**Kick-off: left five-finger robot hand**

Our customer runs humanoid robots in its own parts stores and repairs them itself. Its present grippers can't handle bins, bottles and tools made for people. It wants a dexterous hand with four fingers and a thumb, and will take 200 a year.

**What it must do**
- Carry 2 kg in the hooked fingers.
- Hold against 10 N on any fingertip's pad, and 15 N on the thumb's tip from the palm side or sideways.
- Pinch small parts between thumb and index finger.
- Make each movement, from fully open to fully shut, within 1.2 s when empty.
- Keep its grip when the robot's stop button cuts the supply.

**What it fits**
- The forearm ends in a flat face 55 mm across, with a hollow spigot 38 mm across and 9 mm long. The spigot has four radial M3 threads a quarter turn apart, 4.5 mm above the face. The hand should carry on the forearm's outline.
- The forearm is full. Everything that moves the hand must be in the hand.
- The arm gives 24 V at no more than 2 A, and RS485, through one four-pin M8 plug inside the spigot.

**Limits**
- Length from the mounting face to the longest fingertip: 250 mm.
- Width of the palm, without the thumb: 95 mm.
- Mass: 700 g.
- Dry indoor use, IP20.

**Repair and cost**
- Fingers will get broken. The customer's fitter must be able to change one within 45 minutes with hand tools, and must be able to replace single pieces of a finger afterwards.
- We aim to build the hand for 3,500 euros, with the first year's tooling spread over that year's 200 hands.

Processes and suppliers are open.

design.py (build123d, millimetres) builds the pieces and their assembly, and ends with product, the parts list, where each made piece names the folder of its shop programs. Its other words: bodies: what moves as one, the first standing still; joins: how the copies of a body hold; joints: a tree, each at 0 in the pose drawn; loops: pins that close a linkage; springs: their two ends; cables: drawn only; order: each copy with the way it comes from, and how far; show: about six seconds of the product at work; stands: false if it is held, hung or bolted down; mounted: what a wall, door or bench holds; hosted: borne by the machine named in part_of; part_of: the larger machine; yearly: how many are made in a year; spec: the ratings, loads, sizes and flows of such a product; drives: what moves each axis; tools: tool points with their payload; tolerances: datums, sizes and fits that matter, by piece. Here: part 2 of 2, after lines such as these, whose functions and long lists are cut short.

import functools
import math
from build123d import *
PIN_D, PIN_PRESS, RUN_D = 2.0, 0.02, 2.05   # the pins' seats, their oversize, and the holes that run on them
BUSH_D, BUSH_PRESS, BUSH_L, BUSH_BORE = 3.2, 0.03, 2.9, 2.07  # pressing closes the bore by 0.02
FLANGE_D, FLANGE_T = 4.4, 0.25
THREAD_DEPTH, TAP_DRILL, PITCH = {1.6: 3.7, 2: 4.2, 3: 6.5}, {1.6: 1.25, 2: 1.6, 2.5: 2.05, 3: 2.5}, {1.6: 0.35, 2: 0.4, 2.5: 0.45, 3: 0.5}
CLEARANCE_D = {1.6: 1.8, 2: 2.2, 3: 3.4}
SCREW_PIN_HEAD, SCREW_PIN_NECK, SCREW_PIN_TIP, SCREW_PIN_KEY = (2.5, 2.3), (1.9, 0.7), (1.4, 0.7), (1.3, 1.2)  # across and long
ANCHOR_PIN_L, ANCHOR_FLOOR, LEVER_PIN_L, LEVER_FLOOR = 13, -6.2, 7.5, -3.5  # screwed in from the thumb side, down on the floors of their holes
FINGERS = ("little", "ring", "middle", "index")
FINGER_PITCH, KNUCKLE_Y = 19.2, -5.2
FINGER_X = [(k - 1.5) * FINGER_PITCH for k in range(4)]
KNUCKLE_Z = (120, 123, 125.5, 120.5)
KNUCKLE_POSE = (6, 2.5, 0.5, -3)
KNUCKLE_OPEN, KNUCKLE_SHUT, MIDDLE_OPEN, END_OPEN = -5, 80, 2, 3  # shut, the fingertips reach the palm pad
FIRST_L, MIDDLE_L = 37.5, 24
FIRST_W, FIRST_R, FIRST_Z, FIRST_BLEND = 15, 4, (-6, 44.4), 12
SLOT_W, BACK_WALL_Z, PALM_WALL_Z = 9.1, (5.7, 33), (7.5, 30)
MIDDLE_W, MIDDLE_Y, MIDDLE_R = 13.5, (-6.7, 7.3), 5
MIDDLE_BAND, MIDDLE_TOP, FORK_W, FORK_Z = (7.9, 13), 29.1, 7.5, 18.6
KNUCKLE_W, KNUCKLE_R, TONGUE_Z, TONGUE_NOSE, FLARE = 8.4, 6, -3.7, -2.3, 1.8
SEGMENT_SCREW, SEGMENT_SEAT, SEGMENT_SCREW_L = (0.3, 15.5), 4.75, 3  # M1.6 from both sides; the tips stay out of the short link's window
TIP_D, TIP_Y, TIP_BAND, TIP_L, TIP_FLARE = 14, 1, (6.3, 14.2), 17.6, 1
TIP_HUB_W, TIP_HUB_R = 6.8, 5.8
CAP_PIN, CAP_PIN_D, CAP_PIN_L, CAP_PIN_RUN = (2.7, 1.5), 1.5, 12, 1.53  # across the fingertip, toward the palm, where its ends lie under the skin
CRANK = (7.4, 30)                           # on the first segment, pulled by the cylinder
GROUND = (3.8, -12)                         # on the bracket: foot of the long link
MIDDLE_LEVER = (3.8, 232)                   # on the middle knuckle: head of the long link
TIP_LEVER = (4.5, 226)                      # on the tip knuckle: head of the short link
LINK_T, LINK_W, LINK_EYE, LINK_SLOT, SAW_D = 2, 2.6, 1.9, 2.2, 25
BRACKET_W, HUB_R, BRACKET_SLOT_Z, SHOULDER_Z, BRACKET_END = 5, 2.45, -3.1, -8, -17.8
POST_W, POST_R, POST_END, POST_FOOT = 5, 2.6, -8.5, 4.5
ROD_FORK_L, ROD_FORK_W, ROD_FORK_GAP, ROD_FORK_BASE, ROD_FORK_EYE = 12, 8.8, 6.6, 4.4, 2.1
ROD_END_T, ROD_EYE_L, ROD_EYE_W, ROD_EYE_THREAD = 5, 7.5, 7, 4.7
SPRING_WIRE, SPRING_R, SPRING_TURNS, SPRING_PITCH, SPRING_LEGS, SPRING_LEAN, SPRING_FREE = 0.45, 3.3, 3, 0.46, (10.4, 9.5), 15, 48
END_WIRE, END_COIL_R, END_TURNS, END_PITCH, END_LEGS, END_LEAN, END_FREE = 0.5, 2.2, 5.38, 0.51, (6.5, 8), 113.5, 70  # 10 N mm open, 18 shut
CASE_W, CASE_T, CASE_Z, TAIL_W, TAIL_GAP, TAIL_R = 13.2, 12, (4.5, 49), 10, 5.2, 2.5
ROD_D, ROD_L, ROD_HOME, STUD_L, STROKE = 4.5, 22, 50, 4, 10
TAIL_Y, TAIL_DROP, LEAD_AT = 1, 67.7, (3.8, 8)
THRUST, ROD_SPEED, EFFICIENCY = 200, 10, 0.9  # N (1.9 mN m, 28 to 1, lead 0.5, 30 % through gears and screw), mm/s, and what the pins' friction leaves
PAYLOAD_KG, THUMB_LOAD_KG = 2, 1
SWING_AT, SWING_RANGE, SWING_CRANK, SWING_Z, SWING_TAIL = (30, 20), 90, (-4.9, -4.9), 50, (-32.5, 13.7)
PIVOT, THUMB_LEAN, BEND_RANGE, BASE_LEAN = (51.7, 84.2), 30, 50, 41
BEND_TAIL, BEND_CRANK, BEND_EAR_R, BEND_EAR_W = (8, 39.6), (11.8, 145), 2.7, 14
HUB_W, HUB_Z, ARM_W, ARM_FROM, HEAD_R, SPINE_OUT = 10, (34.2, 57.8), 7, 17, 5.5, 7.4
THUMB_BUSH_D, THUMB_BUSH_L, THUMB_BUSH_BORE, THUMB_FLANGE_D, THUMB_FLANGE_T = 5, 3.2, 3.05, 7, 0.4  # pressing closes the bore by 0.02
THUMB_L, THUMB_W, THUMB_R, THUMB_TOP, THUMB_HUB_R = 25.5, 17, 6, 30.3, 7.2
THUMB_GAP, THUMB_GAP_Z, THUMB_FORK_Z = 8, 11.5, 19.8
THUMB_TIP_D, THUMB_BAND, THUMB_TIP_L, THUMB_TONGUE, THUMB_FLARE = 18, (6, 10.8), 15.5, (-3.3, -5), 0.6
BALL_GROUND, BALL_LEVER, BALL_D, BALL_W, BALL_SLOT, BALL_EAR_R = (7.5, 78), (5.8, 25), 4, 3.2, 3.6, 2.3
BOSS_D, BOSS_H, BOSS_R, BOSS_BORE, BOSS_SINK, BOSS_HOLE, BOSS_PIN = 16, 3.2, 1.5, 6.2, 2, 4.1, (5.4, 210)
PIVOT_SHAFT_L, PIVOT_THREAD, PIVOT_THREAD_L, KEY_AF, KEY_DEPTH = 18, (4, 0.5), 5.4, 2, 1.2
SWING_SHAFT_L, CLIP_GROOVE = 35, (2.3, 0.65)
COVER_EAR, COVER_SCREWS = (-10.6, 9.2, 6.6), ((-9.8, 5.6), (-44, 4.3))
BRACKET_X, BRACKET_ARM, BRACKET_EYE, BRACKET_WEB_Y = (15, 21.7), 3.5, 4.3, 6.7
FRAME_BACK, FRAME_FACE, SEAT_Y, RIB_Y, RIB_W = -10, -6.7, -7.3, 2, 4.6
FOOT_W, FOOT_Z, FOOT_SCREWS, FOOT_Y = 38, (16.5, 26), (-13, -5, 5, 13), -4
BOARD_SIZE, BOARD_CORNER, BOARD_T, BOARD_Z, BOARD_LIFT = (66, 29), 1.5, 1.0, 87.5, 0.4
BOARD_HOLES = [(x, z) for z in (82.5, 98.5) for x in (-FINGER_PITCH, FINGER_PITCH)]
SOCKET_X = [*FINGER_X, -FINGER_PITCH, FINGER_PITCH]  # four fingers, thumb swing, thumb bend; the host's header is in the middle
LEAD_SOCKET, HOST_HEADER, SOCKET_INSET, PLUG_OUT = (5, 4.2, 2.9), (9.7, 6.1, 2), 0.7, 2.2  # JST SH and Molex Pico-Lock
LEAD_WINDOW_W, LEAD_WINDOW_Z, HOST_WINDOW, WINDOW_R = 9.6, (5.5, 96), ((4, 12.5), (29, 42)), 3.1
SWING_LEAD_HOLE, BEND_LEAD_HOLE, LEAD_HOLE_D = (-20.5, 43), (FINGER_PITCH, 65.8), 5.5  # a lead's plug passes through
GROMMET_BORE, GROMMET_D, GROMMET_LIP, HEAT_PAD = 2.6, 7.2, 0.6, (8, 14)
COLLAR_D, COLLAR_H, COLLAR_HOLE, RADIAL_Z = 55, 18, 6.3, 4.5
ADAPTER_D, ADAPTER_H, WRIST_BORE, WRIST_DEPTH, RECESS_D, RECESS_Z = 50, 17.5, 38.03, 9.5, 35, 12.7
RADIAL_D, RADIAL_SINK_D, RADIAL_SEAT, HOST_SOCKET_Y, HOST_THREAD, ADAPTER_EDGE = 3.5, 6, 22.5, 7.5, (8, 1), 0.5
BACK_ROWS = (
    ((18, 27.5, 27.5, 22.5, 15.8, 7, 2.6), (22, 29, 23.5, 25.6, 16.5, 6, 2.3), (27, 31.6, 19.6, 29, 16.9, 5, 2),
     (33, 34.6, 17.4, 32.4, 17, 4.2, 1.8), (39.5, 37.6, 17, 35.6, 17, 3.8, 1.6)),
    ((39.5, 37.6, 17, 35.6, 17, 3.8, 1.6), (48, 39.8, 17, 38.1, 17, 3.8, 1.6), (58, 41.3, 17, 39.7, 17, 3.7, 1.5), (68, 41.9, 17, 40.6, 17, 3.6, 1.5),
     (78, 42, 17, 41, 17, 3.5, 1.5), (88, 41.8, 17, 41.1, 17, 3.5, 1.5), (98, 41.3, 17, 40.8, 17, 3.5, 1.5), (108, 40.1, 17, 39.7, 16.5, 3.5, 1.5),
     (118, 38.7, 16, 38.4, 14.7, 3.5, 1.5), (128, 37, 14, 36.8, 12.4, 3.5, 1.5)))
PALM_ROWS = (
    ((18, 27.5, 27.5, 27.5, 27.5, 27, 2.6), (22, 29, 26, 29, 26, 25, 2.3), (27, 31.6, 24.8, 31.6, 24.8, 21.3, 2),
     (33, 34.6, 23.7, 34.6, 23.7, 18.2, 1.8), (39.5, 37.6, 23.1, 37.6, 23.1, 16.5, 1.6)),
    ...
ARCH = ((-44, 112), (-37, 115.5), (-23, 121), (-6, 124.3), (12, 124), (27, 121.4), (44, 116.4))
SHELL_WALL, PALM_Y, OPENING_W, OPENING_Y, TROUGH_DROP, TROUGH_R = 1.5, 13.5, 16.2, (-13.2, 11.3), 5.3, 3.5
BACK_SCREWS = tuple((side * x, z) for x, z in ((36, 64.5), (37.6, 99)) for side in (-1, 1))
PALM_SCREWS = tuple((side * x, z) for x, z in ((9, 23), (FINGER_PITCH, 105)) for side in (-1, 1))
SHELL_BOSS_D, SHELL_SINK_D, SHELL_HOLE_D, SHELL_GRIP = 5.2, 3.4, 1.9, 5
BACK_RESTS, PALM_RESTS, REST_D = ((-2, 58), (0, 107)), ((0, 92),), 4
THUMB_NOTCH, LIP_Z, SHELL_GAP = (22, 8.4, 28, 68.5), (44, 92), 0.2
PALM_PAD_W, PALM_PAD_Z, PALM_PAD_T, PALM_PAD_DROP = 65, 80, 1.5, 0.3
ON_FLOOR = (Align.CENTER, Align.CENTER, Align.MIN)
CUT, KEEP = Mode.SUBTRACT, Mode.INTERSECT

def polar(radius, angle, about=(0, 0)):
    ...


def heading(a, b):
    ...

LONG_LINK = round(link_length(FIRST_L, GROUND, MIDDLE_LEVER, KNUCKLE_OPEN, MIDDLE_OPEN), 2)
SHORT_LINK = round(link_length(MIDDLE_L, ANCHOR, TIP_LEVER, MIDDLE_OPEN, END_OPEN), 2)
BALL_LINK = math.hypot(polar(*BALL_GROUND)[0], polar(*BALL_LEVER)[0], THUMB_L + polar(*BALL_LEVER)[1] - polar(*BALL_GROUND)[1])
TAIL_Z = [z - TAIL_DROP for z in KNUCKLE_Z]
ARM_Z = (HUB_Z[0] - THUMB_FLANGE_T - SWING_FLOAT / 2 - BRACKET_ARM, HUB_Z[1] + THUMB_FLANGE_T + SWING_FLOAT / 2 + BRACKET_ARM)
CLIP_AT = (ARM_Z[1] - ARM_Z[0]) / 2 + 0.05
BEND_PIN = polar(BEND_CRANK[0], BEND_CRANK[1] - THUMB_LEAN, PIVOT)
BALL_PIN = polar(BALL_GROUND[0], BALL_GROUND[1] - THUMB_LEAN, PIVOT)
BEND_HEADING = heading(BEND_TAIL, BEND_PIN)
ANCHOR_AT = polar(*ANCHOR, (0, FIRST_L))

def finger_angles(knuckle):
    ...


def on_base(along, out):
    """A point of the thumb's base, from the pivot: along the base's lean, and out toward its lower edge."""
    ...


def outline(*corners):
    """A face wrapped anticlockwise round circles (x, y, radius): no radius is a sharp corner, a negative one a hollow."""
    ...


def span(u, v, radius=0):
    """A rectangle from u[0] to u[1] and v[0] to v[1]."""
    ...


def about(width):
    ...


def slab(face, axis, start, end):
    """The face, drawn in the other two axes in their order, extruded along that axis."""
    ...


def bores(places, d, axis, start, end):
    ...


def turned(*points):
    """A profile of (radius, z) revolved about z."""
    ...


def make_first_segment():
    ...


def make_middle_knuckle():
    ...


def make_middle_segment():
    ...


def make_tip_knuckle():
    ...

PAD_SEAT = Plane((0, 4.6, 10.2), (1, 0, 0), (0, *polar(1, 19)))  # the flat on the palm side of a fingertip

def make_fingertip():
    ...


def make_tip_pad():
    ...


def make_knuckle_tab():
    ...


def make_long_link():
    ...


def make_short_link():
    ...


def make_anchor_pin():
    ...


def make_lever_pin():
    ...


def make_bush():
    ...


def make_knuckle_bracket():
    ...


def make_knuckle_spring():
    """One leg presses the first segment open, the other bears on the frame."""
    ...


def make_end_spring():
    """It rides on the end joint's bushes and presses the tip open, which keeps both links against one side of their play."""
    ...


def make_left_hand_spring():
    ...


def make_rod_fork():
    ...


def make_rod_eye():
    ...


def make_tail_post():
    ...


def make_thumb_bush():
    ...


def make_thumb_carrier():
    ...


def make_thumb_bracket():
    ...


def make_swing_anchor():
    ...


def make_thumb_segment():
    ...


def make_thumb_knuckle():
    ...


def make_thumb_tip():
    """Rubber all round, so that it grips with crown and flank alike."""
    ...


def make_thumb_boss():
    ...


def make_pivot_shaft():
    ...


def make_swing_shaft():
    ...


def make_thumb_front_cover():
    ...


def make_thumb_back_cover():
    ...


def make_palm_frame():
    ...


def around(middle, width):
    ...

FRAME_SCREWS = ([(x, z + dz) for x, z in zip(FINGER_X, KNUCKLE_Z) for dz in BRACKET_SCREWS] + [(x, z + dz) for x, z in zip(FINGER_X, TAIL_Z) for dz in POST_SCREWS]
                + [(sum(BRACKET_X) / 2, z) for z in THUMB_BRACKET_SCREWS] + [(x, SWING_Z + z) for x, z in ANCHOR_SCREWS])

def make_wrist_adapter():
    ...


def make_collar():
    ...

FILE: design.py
def shell_section(row, side, hollow):
    """Half a section of the palm: an arc across the face, an arc up each side, and a blend at their corner."""
    z, half, depth, corner_x, corner_y, rounding, wall = row
    wall *= hollow

    def run(along, sag):
        turn = 2 * math.atan2(sag, along) + 1e-9
        length = math.hypot(along, sag) * (turn / 2) / math.sin(turn / 2)
        angle, radius = turn * (1 - rounding / length), length / turn - wall
        return radius * math.sin(angle), wall + 2 * radius * math.sin(angle / 2) ** 2, angle

    def curve(a, a_way, b, b_way):
        grip = math.dist(a, b) / 3 / math.cos((a_way - b_way) / 4) ** 2
        poles = (a, polar(grip, math.degrees(a_way), a), polar(-grip, math.degrees(b_way), b), b)
        return Edge.make_bezier(*[(x, side * y, z) for x, y in poles])

    (x1, drop, tilt), (y2, tuck, lean) = run(corner_x, depth - corner_y), run(corner_y, half - corner_x)
    face, flank, seam, down = (x1, depth - drop), (half - tuck, y2), (half - wall, -0.5 * hollow), -math.pi / 2
    right = [curve(face, -tilt, flank, down + lean), curve(flank, down + lean, seam, down)]
    return Wire([curve((-x1, face[1]), tilt, face, -tilt), *right, Edge.make_line((seam[0], side * seam[1], z), (-seam[0], side * seam[1], z)), *[e.mirror(Plane.YZ) for e in reversed(right)]])


def above_arch(drop):
    with BuildSketch() as sky:
        with BuildLine():
            Spline(*[(x, z - drop) for x, z in ARCH])
            Polyline((ARCH[-1][0], ARCH[-1][1] - drop), (ARCH[-1][0], 140), (ARCH[0][0], 140), (ARCH[0][0], ARCH[0][1] - drop))
        make_face()
    return slab(sky.face(), "y", -40, 40)


def troughs(gap=0):
    """What the fingers fold into on the palm side, that much larger."""
    return [slab(span(around(x, OPENING_W + 2 * gap), (z - TROUGH_DROP - gap, 140), TROUGH_R + gap), "y", 5, 30) for x, z in zip(FINGER_X, KNUCKLE_Z)]


@functools.cache
def half_shell(zones, side, screws, seat):
    """One half of the palm, with its finger openings and the bosses that reach the frame at seat."""
    def body(hollow):
        lofts = [Solid.make_loft([shell_section(row, side, hollow) for row in rows]) for rows in zones]
        return lofts[0].fuse(*lofts[1:]).cut(above_arch(SHELL_WALL * hollow))

    skin, room = body(0), body(1).cut(*bores(screws, SHELL_BOSS_D, "y", seat, side * 40))
    with BuildPart() as shell:
        add(skin)
        add(room, mode=CUT)
        for x, z in zip(FINGER_X, KNUCKLE_Z):
            add(slab(span(around(x, OPENING_W), OPENING_Y, 1), "z", z - 9.5, 140), mode=CUT)
        add(troughs(), mode=CUT)
        add(bores(screws, SHELL_HOLE_D, "y", seat, side * 40) + bores(screws, SHELL_SINK_D, "y", seat + side * SHELL_GRIP, side * 40), mode=CUT)
    return shell.part


def thumb_notch(gap):
    """The opening round the thumb's root, that much smaller."""
    x, _, low, high = THUMB_NOTCH
    return span((x + gap, 60), (low + gap, high - gap), 4 - gap)


def make_back_cover():
    back = half_shell(BACK_ROWS, -1, BACK_SCREWS, FRAME_BACK)
    flap = half_shell(PALM_ROWS, 1, PALM_SCREWS, RIB_Y).intersect(slab(thumb_notch(SHELL_GAP), "y", 0, THUMB_NOTCH[1]))
    wall, screw_heads = SHELL_WALL / 2 - BACK_ROWS[1][0][2], FRAME_BACK - BOARD_LIFT - BOARD_T - 2
    with BuildPart() as cover:
        add(back)
        add(flap)  # closes the side behind the thumb's root
        # Posts that take a push on the cover to the frame and to the board's screws, past the board's parts
        add(bores(BACK_RESTS, REST_D, "y", wall, FRAME_BACK - SHELL_GAP) + bores(BOARD_HOLES, REST_D, "y", wall, screw_heads - SHELL_GAP))
    return cover.part


def lip(outer, inner):
    """A strip beside the seam on the thumb side, between two distances from the skin."""
    rows = [row for row in BACK_ROWS[1] if row[0] < 110]
    with BuildSketch() as strip:
        with BuildLine():
            a, b = (Spline(*[(row[1] - inset, row[0]) for row in rows]) for inset in (outer, inner))
            Line(a @ 0, b @ 0)
            Line(a @ 1, b @ 1)
        make_face()
        add(span((0, 50), LIP_Z), mode=KEEP)
    return strip.face()


def make_palm_shell():
    half = half_shell(PALM_ROWS, 1, PALM_SCREWS, RIB_Y)
    tongue = slab(lip(1.85, 2.85), "y", -1.5, 1).fuse(slab(lip(1, 2.85), "y", 0.3, 2))
    with BuildPart() as shell:
        add(half)
        add([tongue, tongue.mirror(Plane.YZ)])  # locates the back cover
        add(bores(PALM_RESTS, REST_D, "y", RIB_Y + SHELL_GAP, PALM_Y - SHELL_WALL / 2))  # takes the grip to the frame's rib
        add(slab(thumb_notch(0), "y", -2, 40), mode=CUT)
    return shell.part


def make_palm_pad():
    sky = above_arch(PALM_PAD_DROP)
    with BuildPart() as pad:  # it reaches the shell's top edge, where a wrapped body bears
        add(slab(span(about(PALM_PAD_W), (PALM_PAD_Z, 140), 5), "y", PALM_Y, PALM_Y + PALM_PAD_T))
        add([sky, *troughs(PALM_PAD_DROP)], mode=CUT)
        add(bores(PALM_SCREWS[2:], 4, "y", 0, 20), mode=CUT)
    return pad.part


def make_main_board():
    with BuildPart() as board:
        with BuildSketch():
            RectangleRounded(*BOARD_SIZE, BOARD_CORNER)
            with Locations(*[(x, z - BOARD_Z) for x, z in BOARD_HOLES]):
                Circle(CLEARANCE_D[2] / 2, mode=CUT)
        extrude(amount=BOARD_T)
    return board.part


# Bought parts

def make_cylinder():
    with BuildPart() as case:
        add(slab(span(about(CASE_W), about(CASE_T), 1.5), "z", *CASE_Z))
        add(slab(outline((0, 0, TAIL_R), (TAIL_R, CASE_Z[0]), (-TAIL_R, CASE_Z[0])), "x", *about(TAIL_W)))
        add(slab(span(about(TAIL_GAP), about(10)), "z", -5, POST_R + 0.6), mode=CUT)
        add(bores([(0, 0)], RUN_D, "x", *about(TAIL_W)) + bores([(0, 0)], ROD_D + 0.06, "z", ROD_HOME - ROD_L - 0.1, CASE_Z[1]), mode=CUT)
    return case.part


def make_cylinder_rod():
    with BuildPart() as rod:
        add(turned((0, -ROD_L), (ROD_D / 2, -ROD_L), (ROD_D / 2, 0), (1.5, 0), (1.5, STUD_L - 0.3), (1.2, STUD_L), (0, STUD_L)))
    return rod.part


def make_ball_link():
    with BuildPart() as eye:
        with BuildSketch(Plane.XZ):
            add(span((0, 2.6), about(1.3)))
            Circle(BALL_D / 2 + 0.02, mode=CUT)
        revolve(axis=Axis.Z)
    with BuildPart() as rod_ends:
        add([Rot(90, 0, 0) * eye.part, Pos(0, 0, BALL_LINK) * Rot(0, 90, 0) * Rot(0, 0, 90) * eye.part])
        add(bores([(0, 0)], 1.2, "z", 2.3, BALL_LINK - 2.3))
    return rod_ends.part


def make_link_ball():
    with BuildPart() as ball:
        Sphere(BALL_D / 2)
        Box(BALL_D, BALL_D, BALL_W, mode=KEEP)
        Hole(PIN_D / 2)
    return ball.part


def make_socket(size):
    """A side-entry socket that stands on the board, with its mouth toward -y."""
    wide, deep, high = size
    with BuildPart() as socket:
        add(slab(span(about(wide), (0, deep)), "z", 0, high))
        add(slab(span(about(wide - 0.9), (0, deep - 1.2)), "z", 0.35, high - 0.35), mode=CUT)
    return socket.part


def make_plug(size):
    wide, deep, high = size
    with BuildPart() as plug:
        add(slab(span(about(wide - 0.86), (0, deep - 1.2)), "z", 0.35, high - 0.35))
        add(slab(span(about(wide - 0.4), (-PLUG_OUT, 0)), "z", 0.1, high - 0.1))
    return plug.part


def dowel(length, d=PIN_D + PIN_PRESS):
    with BuildPart() as pin:
        Cylinder(d / 2, length, align=ON_FLOOR)
        chamfer(pin.edges().filter_by(GeomType.CIRCLE), 0.2)
    return pin.part


def cap_screw(d, length):
    head, key = {1.6: (3, 1.5), 2: (3.8, 1.5), 3: (5.5, 2.5)}[d]
    with BuildPart() as screw:
        add(turned((0, d), (0.46 * head, d), (head / 2, 0.9 * d), (head / 2, 0), (d / 2, 0), (d / 2, 0.12 * d - length), (0.38 * d, -length), (0, -length)))
        with BuildSketch(Plane.XY.offset(d)):
            RegularPolygon(key / 2, 6, major_radius=False)
        extrude(amount=-0.55 * d, mode=CUT)
    return screw.part


def make_circlip():
    with BuildPart() as clip:
        with BuildSketch():
            Circle(3)
            Circle(CLIP_GROOVE[0] / 2, mode=CUT)
            add(outline((0, -0.97), (4, -0.8), (4, 0.8), (0, 0.97)), mode=CUT)
        extrude(amount=0.6)
    return clip.part


def make_host_socket():
    with BuildPart() as socket:  # M8 A-coded, IEC 61076-2-104
        add(turned((0, 9), (3, 9), (3, 7), (4, 7), (4, -9.5), (2.9, -9.5), (2.9, -3), (0, -3)))
        with BuildSketch():
            RegularPolygon(5, 6, major_radius=False)
        extrude(amount=-2.5)
        with Locations((-1.7, 0.5, -8), (1.7, 0.5, -8), (-1.1, -1.45, -8), (1.1, -1.45, -8)):
            Cylinder(0.5, 5, align=ON_FLOOR)
    return socket.part


def make_grommet():
    web, bore, hole, lip = FRAME_FACE - FRAME_BACK, GROMMET_BORE / 2, LEAD_HOLE_D / 2, GROMMET_D / 2
    with BuildPart() as grommet:  # slit along one side to go round its lead
        add(turned((bore, -GROMMET_LIP), (lip, -GROMMET_LIP), (lip, 0), (hole, 0), (hole, web), (lip, web), (lip, web + GROMMET_LIP), (bore, web + GROMMET_LIP)))
    return grommet.part


def make_heat_pad():
    with BuildPart() as pad:
        Box(*HEAT_PAD, BOARD_LIFT, align=ON_FLOOR)  # squeezed by a fifth
    return pad.part


# Places of the bodies

def xyz(place, *point):
    return [round(v, 4) for v in (place * Pos(*point)).position]


def way(place, *direction):
    return [round(v, 4) for v in (place * Pos(*direction)).position - place.position]


def finger(k):
    """Where each part of that finger stands."""
    knuckle, middle, end = finger_angles(KNUCKLE_POSE[k])
    at = {"bracket": Pos(FINGER_X[k], KNUCKLE_Y, KNUCKLE_Z[k]), "post": Pos(FINGER_X[k], TAIL_Y, TAIL_Z[k])}
    at["first"] = at["bracket"] * Rot(-knuckle, 0, 0)
    at["middle"] = at["first"] * Pos(0, 0, FIRST_L) * Rot(-middle, 0, 0)
    at["tip"] = at["middle"] * Pos(0, 0, MIDDLE_L) * Rot(-end, 0, 0)
    at["crank"], at["ground"] = at["first"] * Pos(0, *polar(*CRANK)), at["bracket"] * Pos(0, *polar(*GROUND))
    at["middle lever"], at["tip lever"] = at["middle"] * Pos(0, *polar(*MIDDLE_LEVER)), at["tip"] * Pos(0, *polar(*TIP_LEVER))
    at["anchor"] = at["first"] * Pos(0, *ANCHOR_AT)
    at["end spring"] = at["tip"] * Rot(END_LEAN + (end - END_OPEN) / 2, 0, 0) * Location(Plane((-END_TURNS * END_PITCH / 2, 0, 0), (0, 1, 0), (1, 0, 0)))
    for name, foot, head in (("long link", "ground", "middle lever"), ("short link", "anchor", "tip lever"), ("cylinder", "post", "crank")):
        at[name] = Location(Plane(at[foot].position, (1, 0, 0), at[head].position - at[foot].position))
    at["stroke"] = (at["crank"].position - at["post"].position).length - ROD_FORK_L - ROD_HOME
    at["rod"] = at["cylinder"] * Pos(0, 0, ROD_HOME + at["stroke"])
    at["cap"] = at["tip"] * Pos(0, TIP_Y, TIP_BAND[1])
    return at


AT = [finger(k) for k in range(4)]
CARRIER = Pos(*SWING_AT)
SWING_SHAFT = CARRIER * Pos(0, 0, sum(ARM_Z) / 2)
THUMB = CARRIER * Pos(PIVOT[0], 0, PIVOT[1]) * Rot(0, THUMB_LEAN, 0)
THUMB_END = THUMB * Pos(0, 0, THUMB_L)
THUMB_CAP = THUMB_END * Pos(0, 0, THUMB_BAND[1])
BALLS = (CARRIER * Pos(BALL_PIN[0], 0, BALL_PIN[1]), THUMB_END * Pos(0, *polar(*BALL_LEVER)))
BALL_WAY = (BALLS[1].position - BALLS[0].position).normalized()
BALL_ROD = Location(Plane(BALLS[0].position, Vector(0, 1, 0).cross(BALL_WAY), BALL_WAY))
BEND_CASE = CARRIER * Pos(BEND_TAIL[0], 0, BEND_TAIL[1]) * Rot(0, 90 - BEND_HEADING, 0) * Rot(0, 0, -90)
BEND_OUT = math.dist(BEND_TAIL, BEND_PIN) - ROD_EYE_L - ROD_HOME
BEND_ROD = BEND_CASE * Pos(0, 0, ROD_HOME + BEND_OUT)
SWING_PIN = (SWING_AT[0] + SWING_CRANK[0], SWING_AT[1] + SWING_CRANK[1])
SWING_CASE = Pos(*SWING_TAIL, SWING_Z) * Rot(0, 0, heading(SWING_TAIL, SWING_PIN)) * Rot(0, 90, 0)
SWING_OUT = math.dist(SWING_TAIL, SWING_PIN) - ROD_EYE_L - ROD_HOME
SWING_ROD = SWING_CASE * Pos(0, 0, ROD_HOME + SWING_OUT)
CASES = [at["cylinder"] for at in AT] + [SWING_CASE, BEND_CASE]
RODS = [at["rod"] for at in AT] + [SWING_ROD, BEND_ROD]
BOARD = Pos(0, FRAME_BACK - BOARD_LIFT, BOARD_Z) * Rot(90, 0, 0)
TO_X, TO_BACK, TO_PALM = Rot(0, 90, 0), Rot(90, 0, 0), Rot(-90, 0, 0)
HUBS = [(at[name], width) for at in AT for name, width in (("bracket", KNUCKLE_W), ("middle", KNUCKLE_W), ("tip", TIP_HUB_W))] + [(THUMB_END, TIP_HUB_W)]
THUMB_SEATS = [CARRIER * Pos(0, 0, HUB_Z[0]) * Rot(180, 0, 0), CARRIER * Pos(0, 0, HUB_Z[1]), THUMB * TO_BACK * Pos(0, 0, ARM_W / 2), THUMB * TO_PALM * Pos(0, 0, ARM_W / 2)]
SOCKETS = [BOARD * Pos(x, SOCKET_INSET - BOARD_SIZE[1] / 2, BOARD_T) for x in (*SOCKET_X, 0)]
SPRINGS = {side: [at["bracket"] * Rot(SPRING_LEAN - (pose - min(KNUCKLE_POSE)) / 2, 0, 0) * Location(Plane((side * (BRACKET_W + SPRING_WIRE + 0.1) / 2, 0, 0), (0, -1, 0), (1, 0, 0)))
                  for at, pose in zip(AT, KNUCKLE_POSE)] for side in (1, -1)}
BOSS = THUMB * TO_BACK * Pos(0, 0, THUMB_W / 2) * Rot(0, 0, BOSS_PIN[1])


def across(place, length):
    """The place for a dowel of that length, centred across x."""
    return place * TO_X * Pos(0, 0, -length / 2)


if __name__ == "__main__":
    first, middle_knuckle, middle_segment, tip_knuckle = make_first_segment(), make_middle_knuckle(), make_middle_segment(), make_tip_knuckle()
    fingertip, tip_pad, tab, long_link, short_link, bush = make_fingertip(), make_tip_pad(), make_knuckle_tab(), make_long_link(), make_short_link(), make_bush()
    bracket, post, rod_fork, rod_eye, case, rod = make_knuckle_bracket(), make_tail_post(), make_rod_fork(), make_rod_eye(), make_cylinder(), make_cylinder_rod()
    pin = {length: dowel(length) for length in (5, 6, 10, 12, 14, 16)}
    cap_pin, segment_screw = dowel(CAP_PIN_L, CAP_PIN_D), cap_screw(1.6, SEGMENT_SCREW_L)
    anchor_pin, lever_pin, thumb_bush, ball = make_anchor_pin(), make_lever_pin(), make_thumb_bush(), make_link_ball()
    spring, left_spring, end_spring = make_knuckle_spring(), make_left_hand_spring(), make_end_spring()
    clip, grommet, socket, plug = make_circlip(), make_grommet(), make_socket(LEAD_SOCKET), make_plug(LEAD_SOCKET)
    m16, m2, m2_short, m3 = cap_screw(1.6, 8), cap_screw(2, 6), cap_screw(2, 4), cap_screw(3, 8)
    assembly = Compound(children=[
        make_wrist_adapter(),  # Wrist adapter-1
        make_collar(),  # Collar-1
        make_palm_frame(),  # Palm frame-1
        make_back_cover(),  # Back cover-1
        make_palm_shell(),  # Palm shell-1
        make_palm_pad(),  # Palm pad-1
        BOARD * make_main_board(),  # Main board-1
        BOARD * Pos(0, 2, -BOARD_LIFT) * make_heat_pad(),  # Thermal pad-1
        Pos(0, HOST_SOCKET_Y, RECESS_Z) * make_host_socket(),  # Host socket-1
        *[Pos(x, FRAME_BACK, z) * TO_PALM * grommet for x, z in (SWING_LEAD_HOLE, BEND_LEAD_HOLE)],  # Grommet
        *[place * socket for place in SOCKETS[:6]],  # Lead socket
        *[place * plug for place in SOCKETS[:6]],  # Lead plug
        SOCKETS[6] * make_socket(HOST_HEADER),  # Host header-1
        SOCKETS[6] * make_plug(HOST_HEADER),  # Host plug-1
        *[at["bracket"] * bracket for at in AT],  # Knuckle bracket
        *[place * spring for place in SPRINGS[1]],  # Knuckle spring
        *[place * left_spring for place in SPRINGS[-1]],  # Left-hand spring
        *[at["post"] * post for at in AT],  # Tail post
        *[at["first"] * first for at in AT],  # First finger segment
        *[at["middle"] * middle_knuckle for at in AT],  # Middle knuckle
        *[at["middle"] * middle_segment for at in AT],  # Middle finger segment
        *[at["middle"] * Pos(side * SEGMENT_SEAT, *SEGMENT_SCREW) * Rot(0, side * 90, 0) * segment_screw for at in AT for side in (1, -1)],  # Segment screw
        *[AT[k]["middle"] * Pos(0, MIDDLE_Y[0], MIDDLE_BAND[0]) * tab for k in (0, 2)],  # Knuckle tab
        *[at["tip"] * tip_knuckle for at in AT],  # Tip knuckle
        *[at["cap"] * fingertip for at in AT],  # Fingertip
        *[across(at["cap"] * Pos(0, *CAP_PIN), CAP_PIN_L) * cap_pin for at in AT],  # Fingertip pin
        *[at["cap"] * Location(PAD_SEAT) * tip_pad for at in AT],  # Tip pad
        *[at["end spring"] * end_spring for at in AT],  # End spring
        *[at["long link"] * long_link for at in AT],  # Long link
        *[at["short link"] * short_link for at in AT],  # Short link
        *[place * Rot(0, side * 90, 0) * Pos(0, 0, width / 2) * bush for place, width in HUBS for side in (-1, 1)],  # Bush
        *[place * case for place in CASES],  # Cylinder
        *[place * rod for place in RODS],  # Cylinder rod
        *[place * rod_fork for place in RODS[:4]],  # Rod fork
        *[place * rod_eye for place in RODS[4:]],  # Rod eye
        *[across(at[name], 14) * pin[14] for at in AT for name in ("first", "middle")],  # Hinge pin
        *[across(at["tip"], 12) * pin[12] for at in AT],  # End pin
        *[at["anchor"] * TO_X * Pos(0, 0, ANCHOR_FLOOR + ANCHOR_PIN_L) * anchor_pin for at in AT],  # Anchor pin
        *[across(at["crank"], 14) * pin[14] for at in AT],  # Crank pin
        *[across(place * Pos(0, 0, ROD_EYE_L), 14) * pin[14] for place in RODS[4:]],  # Crank pin
        *[at["middle lever"] * TO_X * Pos(0, 0, LEVER_FLOOR + LEVER_PIN_L) * lever_pin for at in AT],  # Lever pin
        *[across(at["ground"], 5) * pin[5] for at in AT],  # Bracket pin
        *[across(at["tip lever"], 6) * pin[6] for at in AT],  # Link pin
        *[across(place, 6) * pin[6] for place in (BALLS[0] * Rot(0, 0, 90), BALLS[1])],  # Link pin
        *[across(place, 10) * pin[10] for place in CASES],  # Tail pin
        make_thumb_bracket(),  # Thumb bracket-1
        Pos(0, 0, SWING_Z) * make_swing_anchor(),  # Swing anchor-1
        CARRIER * make_thumb_carrier(),  # Thumb carrier-1
        SWING_SHAFT * make_swing_shaft(),  # Swing shaft-1
        *[SWING_SHAFT * Rot(0, turn, 0) * Pos(0, 0, CLIP_AT + 0.025) * Rot(0, 0, -90) * clip for turn in (0, 180)],  # Circlip
        *[place * thumb_bush for place in THUMB_SEATS],  # Thumb bush
        CARRIER * make_thumb_back_cover(),  # Thumb back cover-1
        CARRIER * make_thumb_front_cover(),  # Thumb front cover-1
        THUMB * make_thumb_segment(),  # Thumb segment-1
        BOSS * make_thumb_boss(),  # Thumb boss-1
        BOSS * Pos(BOSS_PIN[0], 0, -3.4) * pin[6],  # Boss pin-1
        BOSS * Pos(0, 0, BOSS_H - BOSS_SINK) * make_pivot_shaft(),  # Pivot shaft-1
        THUMB_END * make_thumb_knuckle(),  # Thumb knuckle-1
        THUMB_CAP * make_thumb_tip(),  # Thumb tip-1
        across(THUMB_END, 16) * pin[16],  # Thumb pin-1
        BALL_ROD * make_ball_link(),  # Ball link-1
        *[place * ball for place in (BALLS[0] * TO_BACK, BALLS[1] * TO_X)],  # Link ball
        *[Pos(x, FRAME_BACK, z) * TO_BACK * m2 for x, z in FRAME_SCREWS],  # Frame screw
        *[BOARD * Pos(x, z - BOARD_Z, BOARD_T) * m2_short for x, z in BOARD_HOLES],  # Board screw
        *[Pos(x, FRAME_BACK - SHELL_GRIP, z) * TO_BACK * m16 for x, z in BACK_SCREWS],  # Cover screw
        *[Pos(x, RIB_Y + SHELL_GRIP, z) * TO_PALM * m16 for x, z in PALM_SCREWS],  # Cover screw
        *[CARRIER * Pos(x, 0, z) * turn * Pos(0, 0, ARM_W / 2 + SHELL_GRIP) * m16 for turn in (TO_BACK, TO_PALM) for x, z in [on_base(*at) for at in COVER_SCREWS]],  # Cover screw
        *[Pos(x, FOOT_Y, RECESS_Z) * Rot(180, 0, 0) * m3 for x in FOOT_SCREWS],  # Foot screw
        *[Rot(0, 0, 90 * k) * Pos(RADIAL_SEAT, 0, RADIAL_Z) * TO_X * m3 for k in range(4)],  # Collar screw
    ])


# The product

def names(piece, *numbers):
    return [f"{piece}-{n}" for n in numbers]


def hinge(name, on, moves, place, axis, travel=None):
    joint = {"name": name, "type": "hinge", "on": on, "moves": moves, "at": xyz(place), "axis": axis}
    return joint | {"range": [round(v, 2) for v in travel]} if travel else joint


def cylinder_joints(name, on, k):
    return [hinge(f"{name} cylinder tail", on, f"{name} cylinder", CASES[k], way(CASES[k], 1, 0, 0)),
            {"name": f"{name} rod", "type": "slide", "on": f"{name} cylinder", "moves": f"{name} rod", "at": xyz(RODS[k]), "axis": way(CASES[k], 0, 0, 1)}]


def drive(joint, n, crank, travel):
    """Rated is the mean over the stroke, and peak is with the rod square to its crank."""
    force = EFFICIENCY * THRUST / 1000
    return {"joint": joint, "by": [f"Cylinder-{n}", f"Cylinder rod-{n}"], "rated": round(force * STROKE / math.radians(travel), 2), "peak": round(force * crank, 2),
            "speed": round(ROD_SPEED / STROKE * travel), "brake": True}  # there is no brake: the lead screw locks itself and holds 400 N


def put(copies, side=None, travel=25):
    copies = [copies] if isinstance(copies, str) else copies
    return {"put": copies} | ({"from": list(side), "travel": travel} if side else {})


def put_along(copy, *moves):
    """A piece that leaves its place by several straight moves, each a (direction, length)."""
    return {"put": [copy], "path": [[round(v * length, 3) for v in direction] for direction, length in moves]}


FLEX, THUMB_SIDE, LITTLE_SIDE, UP, DOWN, BACK, PALM = [-1, 0, 0], (1, 0, 0), (-1, 0, 0), (0, 0, 1), (0, 0, -1), (0, -1, 0), (0, 1, 0)
bodies, joints, loops, joins, drives, springs, order = {"palm": []}, [], [], [], [], [], []
for k, (name, at) in enumerate(zip(FINGERS, AT)):
    n, first_bush = k + 1, 6 * k + 1
    bodies |= {
        f"{name} first": [f"First finger segment-{n}", *names("Hinge pin", 2 * n - 1, 2 * n), f"Crank pin-{n}", f"Anchor pin-{n}"],
        f"{name} middle": [f"Middle knuckle-{n}", f"Middle finger segment-{n}", f"Lever pin-{n}", f"End pin-{n}", *names("Segment screw", 2 * n - 1, 2 * n), *names("Bush", first_bush + 2, first_bush + 3)] + [f"Knuckle tab-{k // 2 + 1}"] * (k in (0, 2)),
        f"{name} tip": [f"Tip knuckle-{n}", f"Fingertip-{n}", f"Tip pad-{n}", f"Fingertip pin-{n}", f"Link pin-{n}", *names("Bush", first_bush + 4, first_bush + 5)],
        f"{name} long link": [f"Long link-{n}"], f"{name} short link": [f"Short link-{n}"],
        f"{name} cylinder": [f"Cylinder-{n}"], f"{name} rod": [f"Cylinder rod-{n}", f"Rod fork-{n}"]}
    joints += [hinge(f"{name} knuckle", "palm", f"{name} first", at["first"], FLEX, (KNUCKLE_OPEN - KNUCKLE_POSE[k], KNUCKLE_SHUT - KNUCKLE_POSE[k])),
               hinge(f"{name} middle joint", f"{name} first", f"{name} middle", at["middle"], FLEX),
               hinge(f"{name} end joint", f"{name} middle", f"{name} tip", at["tip"], FLEX),
               hinge(f"{name} long link", "palm", f"{name} long link", at["ground"], FLEX),
               hinge(f"{name} short link", f"{name} first", f"{name} short link", at["anchor"], FLEX), *cylinder_joints(name, "palm", k)]
    loops += [{"between": [f"{name} {a}", f"{name} {b}"], "at": xyz(at[pin_at]), "axis": FLEX}
              for a, b, pin_at in (("long link", "middle", "middle lever"), ("short link", "tip", "tip lever"), ("rod", "first", "crank"))]
    joins += [[pin_name, f"First finger segment-{n}", "press"] for pin_name in bodies[f"{name} first"][1:-1]]
    joins += [[f"Bush-{first_bush + i}", f"{seat}-{n}", "press"] for i, seat in enumerate(["Knuckle bracket"] * 2 + ["Middle knuckle"] * 2 + ["Tip knuckle"] * 2)]
    joins += [[f"End pin-{n}", f"Middle finger segment-{n}", "press"], [f"Tail pin-{n}", f"Tail post-{n}", "press"],
              [f"Bracket pin-{n}", f"Knuckle bracket-{n}", "press"], [f"Link pin-{n}", f"Tip knuckle-{n}", "press"],
              [f"Fingertip pin-{n}", f"Tip knuckle-{n}", "press"], [f"Tip pad-{n}", f"Fingertip-{n}", "glue"]]
    joins += [[f"Knuckle tab-{k // 2 + 1}", f"Middle knuckle-{n}", "glue"]] * (k in (0, 2))
    drives.append(drive(f"{name} knuckle", n, CRANK[0], KNUCKLE_SHUT - KNUCKLE_OPEN))
    springs += [{"copy": f"{piece}-{n}", "from": ["palm", xyz(SPRINGS[side][k], SPRING_R, SPRING_LEGS[1], side * SPRING_TURNS * SPRING_PITCH)],
                 "to": [f"{name} first", xyz(SPRINGS[side][k], SPRING_R, -SPRING_LEGS[0], 0)]} for piece, side in (("Knuckle spring", 1), ("Left-hand spring", -1))]
    leg_end = polar(END_LEGS[1], 360 * END_TURNS + 90, polar(END_COIL_R, 360 * END_TURNS))
    springs.append({"copy": f"End spring-{n}", "from": [f"{name} middle", xyz(at["end spring"], *leg_end, END_TURNS * END_PITCH)],
                    "to": [f"{name} tip", xyz(at["end spring"], END_COIL_R, -END_LEGS[0], 0)]})
    bushed = [[put(f"Bush-{first_bush + i}", LITTLE_SIDE, 8), put(f"Bush-{first_bush + i + 1}", THUMB_SIDE, 8)] for i in (0, 2, 4)]
    pad_way = way(at["cap"] * Location(PAD_SEAT), 0, 0, 1)
    # Every dowel sits in a through hole and is knocked out with a punch; the anchor and lever pins unscrew
    order += [
        {"group": f"{name} tip", "steps": [put(f"Tip knuckle-{n}"), put(f"End spring-{n}", way(at["tip"], 0, 0.6, -0.8), 15), *bushed[2],
                                           put(f"Short link-{n}", way(at["short link"], 0, 0, -1)), put(f"Link pin-{n}", THUMB_SIDE, 12),
                                           put(f"Fingertip-{n}", way(at["tip"], 0, 0, 1)), put(f"Fingertip pin-{n}", THUMB_SIDE, 15), put(f"Tip pad-{n}", pad_way, 8)]},
        {"group": f"{name} middle", "steps": [
            put(f"Middle knuckle-{n}"), *bushed[1], put(f"Middle finger segment-{n}", way(at["middle"], 0, 0, 1)),
            put(f"Segment screw-{2 * n - 1}", THUMB_SIDE, 8), put(f"Segment screw-{2 * n}", LITTLE_SIDE, 8),
            *[put(f"Knuckle tab-{k // 2 + 1}", way(at["middle"], 0, -1, 0), 8)] * (k in (0, 2)),
            put(f"@{name} tip", way(at["short link"], 0, 0, 1), 35), put(f"End pin-{n}", THUMB_SIDE, 18)]},
        {"group": f"{name} bracket", "steps": [put(f"Knuckle bracket-{n}"), *bushed[0], put(f"Long link-{n}", UP), put(f"Bracket pin-{n}", THUMB_SIDE, 12),
                                               put(f"Knuckle spring-{n}", THUMB_SIDE, 8), put(f"Left-hand spring-{n}", LITTLE_SIDE, 8)]},
        {"group": f"{name} drive", "steps": [put([f"Cylinder-{n}", f"Cylinder rod-{n}"]), put(f"Rod fork-{n}", way(at["rod"], 0, 0, 1), 10),
                                             put(f"Tail post-{n}", way(at["rod"], 0, 0, -1), 15), put(f"Tail pin-{n}", THUMB_SIDE, 15)]},
        {"group": f"{name} finger", "steps": [
            put(f"First finger segment-{n}"), put(f"@{name} bracket", way(at["first"], 0, 0, -1), 50), put(f"Hinge pin-{2 * n - 1}", THUMB_SIDE, 20),
            put(f"@{name} middle", way(at["first"], 0, 0, 1)), put([f"Hinge pin-{2 * n}", f"Anchor pin-{n}", f"Lever pin-{n}"], THUMB_SIDE, 20),
            put(f"@{name} drive", PALM), put(f"Crank pin-{n}", THUMB_SIDE, 18)]}]

ALONG_THUMB, ACROSS_THUMB = way(THUMB, 0, 0, 1), way(THUMB, 1, 0, 0)
bodies |= {
    "thumb carrier": ["Thumb carrier-1", *names("Thumb bush", 1, 2, 3, 4), "Crank pin-5", "Tail pin-6", "Link pin-5", "Link ball-1", "Thumb back cover-1", "Thumb front cover-1", *names("Cover screw", 9, 10, 11, 12)],
    "thumb segment": ["Thumb segment-1", "Thumb boss-1", "Boss pin-1", "Pivot shaft-1", "Crank pin-6", "Thumb pin-1"],
    "thumb tip": ["Thumb knuckle-1", "Thumb tip-1", *names("Bush", 25, 26), "Link pin-6", "Link ball-2"], "thumb link": ["Ball link-1"],
    "swing cylinder": ["Cylinder-5"], "swing rod": ["Cylinder rod-5", "Rod eye-1"], "bend cylinder": ["Cylinder-6"], "bend rod": ["Cylinder rod-6", "Rod eye-2"]}
joints += [hinge("thumb swing", "palm", "thumb carrier", CARRIER * Pos(0, 0, SWING_Z), [0, 0, 1], (0, SWING_RANGE)),
           hinge("thumb bend", "thumb carrier", "thumb segment", THUMB, [0, -1, 0], (0, BEND_RANGE)),
           hinge("thumb end joint", "thumb segment", "thumb tip", THUMB_END, way(THUMB, -1, 0, 0)),
           {"name": "thumb link", "type": "ball", "on": "thumb carrier", "moves": "thumb link", "at": xyz(BALLS[0]), "axis": list(BALL_WAY)},
           *cylinder_joints("swing", "palm", 4), *cylinder_joints("bend", "thumb carrier", 5)]
loops += [{"between": ["swing rod", "thumb carrier"], "at": [*SWING_PIN, SWING_Z], "axis": [0, 0, 1]},
          {"between": ["bend rod", "thumb segment"], "at": xyz(BEND_ROD, 0, 0, ROD_EYE_L), "axis": [0, 1, 0]},
          {"between": ["thumb link", "thumb tip"], "type": "ball", "at": xyz(BALLS[1])}]

drives += [drive("thumb swing", 5, math.hypot(*SWING_CRANK), SWING_RANGE), drive("thumb bend", 6, BEND_CRANK[0], BEND_RANGE)]
joins += [[part, "Thumb carrier-1", "press"] for part in bodies["thumb carrier"][1:8]]
joins += [["Tail pin-5", "Swing anchor-1", "press"], ["Link ball-1", "Link pin-5", "press"], ["Link ball-2", "Link pin-6", "press"], ["Link pin-6", "Thumb knuckle-1", "press"],
          ["Bush-25", "Thumb knuckle-1", "press"], ["Bush-26", "Thumb knuckle-1", "press"], ["Thumb tip-1", "Thumb knuckle-1", "glue"],
          ["Crank pin-6", "Thumb segment-1", "press"], ["Thumb pin-1", "Thumb segment-1", "press"], ["Boss pin-1", "Thumb boss-1", "press"], ["Circlip-1", "Swing shaft-1", "snap"],
          ["Circlip-2", "Swing shaft-1", "snap"],
          ["Collar-1", "Wrist adapter-1", "glue"], ["Palm pad-1", "Palm shell-1", "glue"], ["Thermal pad-1", "Palm frame-1", "glue"]]
CONNECTORS = [*[(f"Lead socket-{n}", f"Lead plug-{n}") for n in range(1, 7)], ("Host header-1", "Host plug-1")]
joins += [join for header, mate in CONNECTORS for join in ([header, "Main board-1", "solder"], [mate, header, "press"])]  # a plug is held by its own detent or latch
order += [
    {"group": "thumb tip", "steps": [put("Thumb knuckle-1"), put("Bush-25", way(THUMB, -1, 0, 0), 8), put("Bush-26", ACROSS_THUMB, 8), put("Thumb tip-1", ALONG_THUMB),
                                     put(["Ball link-1", *names("Link ball", 1, 2)], way(THUMB, 0, 1, -1), 15), put("Link pin-6", ACROSS_THUMB, 15)]},
    {"group": "thumb boss", "steps": [put("Thumb boss-1"), put("Boss pin-1", PALM, 10)]},
    *[{"group": f"{name} drive", "steps": [put([f"Cylinder-{k + 1}", f"Cylinder rod-{k + 1}"]), put(f"Rod eye-{k - 3}", way(RODS[k], 0, 0, 1), 10)]} for name, k in (("swing", 4), ("bend", 5))],
    {"group": "thumb", "steps": [
        put("Thumb carrier-1"), *[put(f"Thumb bush-{n}", side, 10) for n, side in enumerate((DOWN, UP, BACK, PALM), 1)],
        put_along("@bend drive", (way(BEND_CASE, 0, 0, 1), 4), (UP, 60)), put("Tail pin-6", PALM, 18),
        put("Thumb segment-1", ALONG_THUMB), put("@thumb boss", BACK, 10), put("Pivot shaft-1", BACK), put("Crank pin-6", PALM, 18),
        put_along("@thumb tip", (ALONG_THUMB, 10.5), (PALM, 25)), put("Thumb pin-1", ACROSS_THUMB), put("Link pin-5", PALM, 15),
        put("@swing drive", LITTLE_SIDE), put("Crank pin-5", UP, 20), put("Swing anchor-1", BACK), put("Tail pin-5", UP, 15),
        put("Thumb bracket-1", BACK, 35), put("Swing shaft-1", UP, 40), put(names("Circlip", 1, 2), PALM, 10),
        put("Thumb back cover-1", BACK), put("Thumb front cover-1", PALM), put(names("Cover screw", 9, 10), BACK, 15), put(names("Cover screw", 11, 12), PALM, 15)]},
    {"group": "board", "steps": [put("Main board-1"), put([header for header, _ in CONNECTORS], BACK, 6)]},
    # A lead goes through the frame with its cylinder; the host cable's contacts go into their plug once they are through the adapter
    put("Wrist adapter-1"), put("Collar-1", UP), put("Host socket-1", DOWN), put("Palm frame-1", UP), put(names("Foot screw", 1, 2, 3, 4), DOWN),
    *[step for k, name in enumerate(FINGERS) for step in (put(f"@{name} finger", PALM, 40), put(names("Frame screw", 2 * k + 1, 2 * k + 2, 2 * k + 9, 2 * k + 10), BACK, 12))],
    put("@thumb", PALM, 50), put(names("Frame screw", *range(17, len(FRAME_SCREWS) + 1)), BACK, 12), put(names("Grommet", 1, 2), BACK, 8),
    put("Thermal pad-1", BACK, 10), put("@board", BACK, 10), put(names("Board screw", 1, 2, 3, 4), BACK, 10), put([mate for _, mate in CONNECTORS], DOWN, 6),
    put("Palm shell-1", PALM, 40), put(names("Cover screw", 5, 6, 7, 8), PALM, 30), put("Palm pad-1", PALM, 10),
    put("Back cover-1", BACK, 40), put(names("Cover screw", 1, 2, 3, 4), BACK, 12),
    *[put(f"Collar screw-{k + 1}", (*polar(1, 90 * k), 0), 15) for k in range(4)]]


def lead_exit(k, body):
    return [body, xyz(CASES[k], LEAD_AT[0], -CASE_T / 2, LEAD_AT[1]), way(CASES[k], 0, -1, 0)]


def plug_end(k):
    return ["palm", xyz(SOCKETS[k], 0, -PLUG_OUT, (HOST_HEADER if k == 6 else LEAD_SOCKET)[2] / 2), list(UP)]


def cable(d, *through):
    return {"d": d, "finish": "black rubber", "through": [[body, list(at), list(direction)] for body, at, direction in through]}


LEAD_D, HOST_CABLE_D, LEAD_Y = 0.8, 1.2, -13.2
PINCH, PINCH_SWING, PINCH_BEND, FIST = 39.5, 70, 46, 78
HOST_PASS = (HOST_WINDOW[0][0] + WINDOW_R, SEAT_Y, HOST_WINDOW[1][0] + 4)
cables = [cable(LEAD_D, lead_exit(k, f"{name} cylinder"), plug_end(k)) for k, name in enumerate(FINGERS)]
cables += [
    cable(LEAD_D, lead_exit(4, "swing cylinder"), ("palm", (SWING_LEAD_HOLE[0], SEAT_Y, SWING_LEAD_HOLE[1]), BACK), ("palm", (SOCKET_X[4], LEAD_Y, SWING_Z), UP), plug_end(4)),
    cable(LEAD_D, lead_exit(5, "bend cylinder"), ("thumb carrier", xyz(CARRIER, 6, -3.8, HUB_Z[1] - 3), UP), ("thumb carrier", xyz(CARRIER, 6, -3.8, HUB_Z[1] + 3), UP),
          ("palm", (FINGER_PITCH + 3, 14, 65.5), (-0.6, -0.8, 0)), ("palm", (BEND_LEAD_HOLE[0], 5, BEND_LEAD_HOLE[1]), BACK), ("palm", (BEND_LEAD_HOLE[0], SEAT_Y, BEND_LEAD_HOLE[1]), BACK), plug_end(5)),
    cable(HOST_CABLE_D, ("palm", (0, HOST_SOCKET_Y, RECESS_Z + 9), UP), ("palm", (HOST_PASS[0], RIB_Y, HOST_PASS[2]), BACK), ("palm", HOST_PASS, BACK),
          ("palm", (HOST_PASS[0], LEAD_Y, HOST_WINDOW[1][1]), UP), plug_end(6))]

WHITE, BLUE = "#e4e5ec paint", "#2346b4 anodised aluminium"
CYLINDER = "servo electric cylinder 12 V 0.55 A, 200 N, 10 mm stroke: brushless motor, planetary gearbox, self-locking lead screw, absolute encoder, load cell, built-in driver"
BALL_JOINTS = "double ball link with two 4 mm balls, 2 mm bores"  # two rod ends on a threaded shank that sets its length


def made(name, material, finish, **more):
    return {name: {"folder": name.lower().replace(" ", "_").replace("-", "_"), "material": material, "finish": finish} | more}


def thread(d, start, end, male=False, pitch=None):
    return {"male": male, "d": d, "pitch": pitch or PITCH[d], "from": list(start), "to": list(end)}


def cheeks(width, y, z, band):
    """Two faces across x, each held to plus or minus that band."""
    return [{"at": [side * width / 2, y, z], "place": band} for side in (-1, 1)]


def eyes(length):
    return [{"at": [0, 0, z], "size": "H7", "position": 0.04} for z in (0, length)]


# A hinge has 0.2 of end float, of which fork, hub and flanges may take 0.16; the forks' inner faces are masked against paint
FORK_BAND, HUB_BAND, FLANGE_BAND, BESIDE_PIN = 0.03, 0.03, 0.02, 3.5
CLOSE_SIZES = {
    "Wrist adapter": [{"at": [*polar(WRIST_BORE / 2, 45), RADIAL_Z], "size": [-0.01, 0.02], "ra": 1.6}],
    "First finger segment": cheeks(SLOT_W, 0, -BESIDE_PIN, FORK_BAND),
    "Middle finger segment": cheeks(FORK_W, 0, MIDDLE_L + BESIDE_PIN, FORK_BAND),
    "Thumb segment": cheeks(FORK_W, 0, THUMB_L + BESIDE_PIN, FORK_BAND) + [{"at": [0, y, -BESIDE_PIN], "place": FORK_BAND} for y in about(THUMB_GAP)],
    "Thumb bracket": [{"at": [SWING_AT[0], SWING_AT[1] - BESIDE_PIN, z], "place": 2 * FORK_BAND} for z in (ARM_Z[0] + BRACKET_ARM, ARM_Z[1] - BRACKET_ARM)],
    "Knuckle bracket": cheeks(KNUCKLE_W, 0, FLANGE_D / 2, HUB_BAND), "Middle knuckle": cheeks(KNUCKLE_W, -BESIDE_PIN, 0, HUB_BAND),
    "Tip knuckle": cheeks(TIP_HUB_W, -BESIDE_PIN, 0, HUB_BAND), "Thumb knuckle": cheeks(TIP_HUB_W, -BESIDE_PIN, 0, HUB_BAND),
    "Thumb carrier": [{"at": [BESIDE_PIN, 0, z], "place": HUB_BAND} for z in HUB_Z] + [{"at": [PIVOT[0] + BESIDE_PIN, y, PIVOT[1]], "place": HUB_BAND} for y in about(ARM_W)],
    "Bush": [{"at": [BUSH_D / 2, 0, FLANGE_T], "place": FLANGE_BAND}], "Thumb bush": [{"at": [THUMB_BUSH_D / 2, 0, THUMB_FLANGE_T], "place": FLANGE_BAND}],
    "Long link": eyes(LONG_LINK), "Short link": eyes(SHORT_LINK)}
PIN_THREAD = [thread(SCREW_PIN_HEAD[0], (0, 0, -SCREW_PIN_HEAD[1]), (0, 0, 0), male=True)]
product = {
    "name": "Five-finger dexterous robot hand",
    "yearly": 200,
    "pieces": {
        **made("Back cover", "PA12", WHITE), **made("Palm shell", "PA12", WHITE), **made("Collar", "PA12", WHITE),
        **made("Thumb back cover", "PA12", WHITE), **made("Thumb front cover", "PA12", WHITE),
        **made("Palm pad", "rubber NBR", "#d8d9de rubber"), **made("Tip pad", "rubber NBR", "#d8d9de rubber"), **made("Knuckle spring", "spring steel", "blackened steel", flexible=True),
        **made("Fingertip", "ABS", "#e4e5ec plastic"), **made("Thumb tip", "rubber NBR", "#e4e5ec rubber"),
        **made("First finger segment", "aluminium 6061-T6", WHITE, threads=[thread(SCREW_PIN_HEAD[0], (FIRST_W / 2, *ANCHOR_AT), (SLOT_W / 2, *ANCHOR_AT))]),
        **made("Middle finger segment", "aluminium 6061-T6", WHITE), **made("Thumb boss", "aluminium 6061-T6", WHITE),
        **made("Thumb segment", "aluminium 6061-T6", WHITE, threads=[thread(PIVOT_THREAD[0], (0, -THUMB_W / 2, 0), (0, -THUMB_GAP / 2, 0), pitch=PIVOT_THREAD[1])]),
        **made("Middle knuckle", "aluminium 6061-T6", BLUE, threads=[thread(SCREW_PIN_HEAD[0], *[(width / 2, *polar(*MIDDLE_LEVER)) for width in (KNUCKLE_W, LINK_SLOT)])]),
        **made("Tip knuckle", "aluminium 6061-T6", BLUE), **made("Thumb knuckle", "aluminium 6061-T6", BLUE),
        **made("Wrist adapter", "aluminium 6061-T6", "black anodised aluminium"), **made("Palm frame", "aluminium 6061-T6", "black anodised aluminium"),
        **made("Tail post", "aluminium 7075-T6", "aluminium"), **made("Swing anchor", "aluminium 7075-T6", "aluminium"),
        **made("Thumb bracket", "aluminium 7075-T6", "aluminium"), **made("Thumb carrier", "aluminium 7075-T6", "aluminium"),
        **made("Knuckle bracket", "stainless steel 303", "stainless steel"), **made("Rod fork", "stainless steel 303", "stainless steel"), **made("Rod eye", "stainless steel 303", "stainless steel"),
        **made("Long link", "stainless spring steel 301", "stainless steel"), **made("Short link", "stainless spring steel 301", "stainless steel"), **made("Knuckle tab", "stainless steel 304", "stainless steel"),
        **made("Pivot shaft", "stainless steel 420", "blackened steel", threads=[thread(PIVOT_THREAD[0], (0, 0, -PIVOT_THREAD_L), (0, 0, -2 * PIVOT_THREAD[1]), True, PIVOT_THREAD[1])]),
        **made("Swing shaft", "stainless steel 420", "stainless steel"), **made("Bush", "phosphor bronze", "bronze"), **made("Main board", "FR4", "green plastic"),
        **made("Left-hand spring", "spring steel", "blackened steel", flexible=True), **made("End spring", "spring steel", "blackened steel", flexible=True),
        **made("Anchor pin", "stainless steel 420", "stainless steel", threads=PIN_THREAD), **made("Lever pin", "stainless steel 420", "stainless steel", threads=PIN_THREAD),
        **made("Thumb bush", "phosphor bronze", "bronze"),
        "Cylinder": {"bought": CYLINDER, "finish": "black anodised aluminium", "material": "aluminium", "grams": 26},
        "Cylinder rod": {"bought": CYLINDER, "finish": "stainless steel", "material": "stainless steel", "grams": 4, "threads": [thread(3, (0, 0, STUD_L), (0, 0, 0), male=True)]},
        "Ball link": {"bought": BALL_JOINTS, "finish": "stainless steel", "material": "stainless steel", "grams": 0.4},
        "Link ball": {"bought": BALL_JOINTS, "finish": "brass", "material": "brass", "grams": 0.2},
        "Lead socket": {"bought": "socket JST SM03B-SRSS-TB, keyed, 50 V 1 A", "finish": "ivory plastic", "material": "PA6", "grams": 0.06},
        "Lead plug": {"bought": "plug JST SHR-03V-S, keyed, 50 V 1 A", "finish": "white plastic", "material": "PA6", "grams": 0.04},
        "Host header": {"bought": "socket Molex Pico-Lock 504050-0491, keyed, 150 V 3 A", "finish": "black plastic", "material": "PA6", "grams": 0.2},
        "Host plug": {"bought": "plug Molex Pico-Lock 504051-0401, keyed, 150 V 3 A", "finish": "black plastic", "material": "PA6", "grams": 0.1},
        "Host socket": {"bought": "M8 panel socket, 4 pins, 60 V 4 A", "finish": "nickel", "material": "brass", "grams": 4, "threads": [thread(8, (0, 0, 7), (0, 0, 0), male=True, pitch=1)]},
        "Thermal pad": {"bought": "self-adhesive acrylic thermal pad 8 x 14 x 0.5", "finish": "grey rubber", "material": "rubber", "grams": 0.14},
        "Grommet": {"bought": "slit rubber grommet for a 5.5 mm hole, bore 2.6", "finish": "black rubber", "material": "rubber", "grams": 0.13},
        "Circlip": {"bought": "DIN6799 2.3"},
        **{name: {"bought": f"oversize dowel pin {PIN_D + PIN_PRESS:g} x {length}, hardened and ground", "finish": "blackened steel", "material": "steel", "grams": round(0.025 * length, 2)} for name, length in (
            ("Hinge pin", 14), ("End pin", 12), ("Crank pin", 14), ("Link pin", 6), ("Bracket pin", 5), ("Tail pin", 10), ("Boss pin", 6), ("Thumb pin", 16))},
        "Fingertip pin": {"bought": f"dowel pin {CAP_PIN_D:g} x {CAP_PIN_L}, hardened and ground", "finish": "blackened steel", "material": "steel", "grams": 0.17},
        "Segment screw": {"bought": f"ISO4762 M1.6x{SEGMENT_SCREW_L}", "finish": "blackened steel"},
        "Frame screw": {"bought": "ISO4762 M2x6"}, "Board screw": {"bought": "ISO4762 M2x4"}, "Cover screw": {"bought": "ISO4762 M1.6x8", "finish": "blackened steel"},
        "Foot screw": {"bought": "ISO4762 M3x8"}, "Collar screw": {"bought": "ISO4762 M3x8", "finish": "blackened steel", "hosted": True}},
    # Pins and bushes are greased; every thread is also held by medium thread locker, a rod's fork or eye once it is set by half turns
    "bodies": bodies, "joints": joints, "loops": loops, "joins": joins, "drives": drives, "order": order,
    "springs": springs,
    # 24 V, 2 A: from the host, whose stop button cuts it, through the M8 socket and the host cable (with RS485 A and B) to the board's fuse
    # 12 V, 3.3 A: from the board's converter through a 0.75 A resettable fuse and a three-core lead (12 V, ground, serial data) to each cylinder, 0.55 A at peak;
    #     a cylinder holds its own motor driver, absolute encoder and load cell: it closes to a set force, and backs off when its rod is overloaded;
    #     without power its lead screw keeps the grip, which only a command lets go
    # 3.3 V, 0.1 A: from the board's regulator to the processor and the RS485 transceiver
    "cables": cables,
    # The payload hangs in the four hooked fingers, on their middle segments
    "tools": [*[{"on": f"Middle finger segment-{n}", "at": xyz(at["middle"], 0, MIDDLE_Y[1], MIDDLE_BAND[1]), "payload_kg": PAYLOAD_KG / len(FINGERS)} for n, at in enumerate(AT, 1)],
              {"on": "Thumb tip-1", "at": xyz(THUMB_CAP, 0, 0, THUMB_TIP_L / 2), "payload_kg": THUMB_LOAD_KG}],
    "show": [{"move": {"thumb swing": PINCH_SWING}, "seconds": 0.9}, {"move": {"thumb bend": PINCH_BEND, "index knuckle": PINCH - KNUCKLE_POSE[3]}, "seconds": 1.1},
             {"move": {"thumb swing": 30, "thumb bend": 0, "index knuckle": 0}, "seconds": 1.1},
             {"move": {f"{name} knuckle": FIST - pose for name, pose in zip(FINGERS, KNUCKLE_POSE)}, "seconds": 1.1}, {"move": {"thumb bend": 40}, "seconds": 0.9},
             {"move": {"thumb swing": 0, "thumb bend": 0} | {f"{name} knuckle": 0 for name in FINGERS}, "seconds": 1.2}],
    "tolerances": {name: {"general": "ISO 2768-mK", "features": features} for name, features in CLOSE_SIZES.items()},
    "stands": False, "mounted": ["Wrist adapter-1"], "part_of": "humanoid robot arm",
    # The thumb's swing presses with 11 to 17 N, and holds 25 N or more.
    "spec": {"grams": 590, "volts": 24, "watts": 48, "ip": 20,
             "loads": [{"on": "Fingertip-3", "newtons": 10, "way": list(BACK), "at": xyz(AT[2]["cap"] * Location(PAD_SEAT))},
                       *[{"on": "Thumb tip-1", "newtons": 15, "way": list(side), "at": xyz(THUMB_CAP, 0, 0, THUMB_TIP_L / 2)} for side in (ACROSS_THUMB, BACK)]]},
}
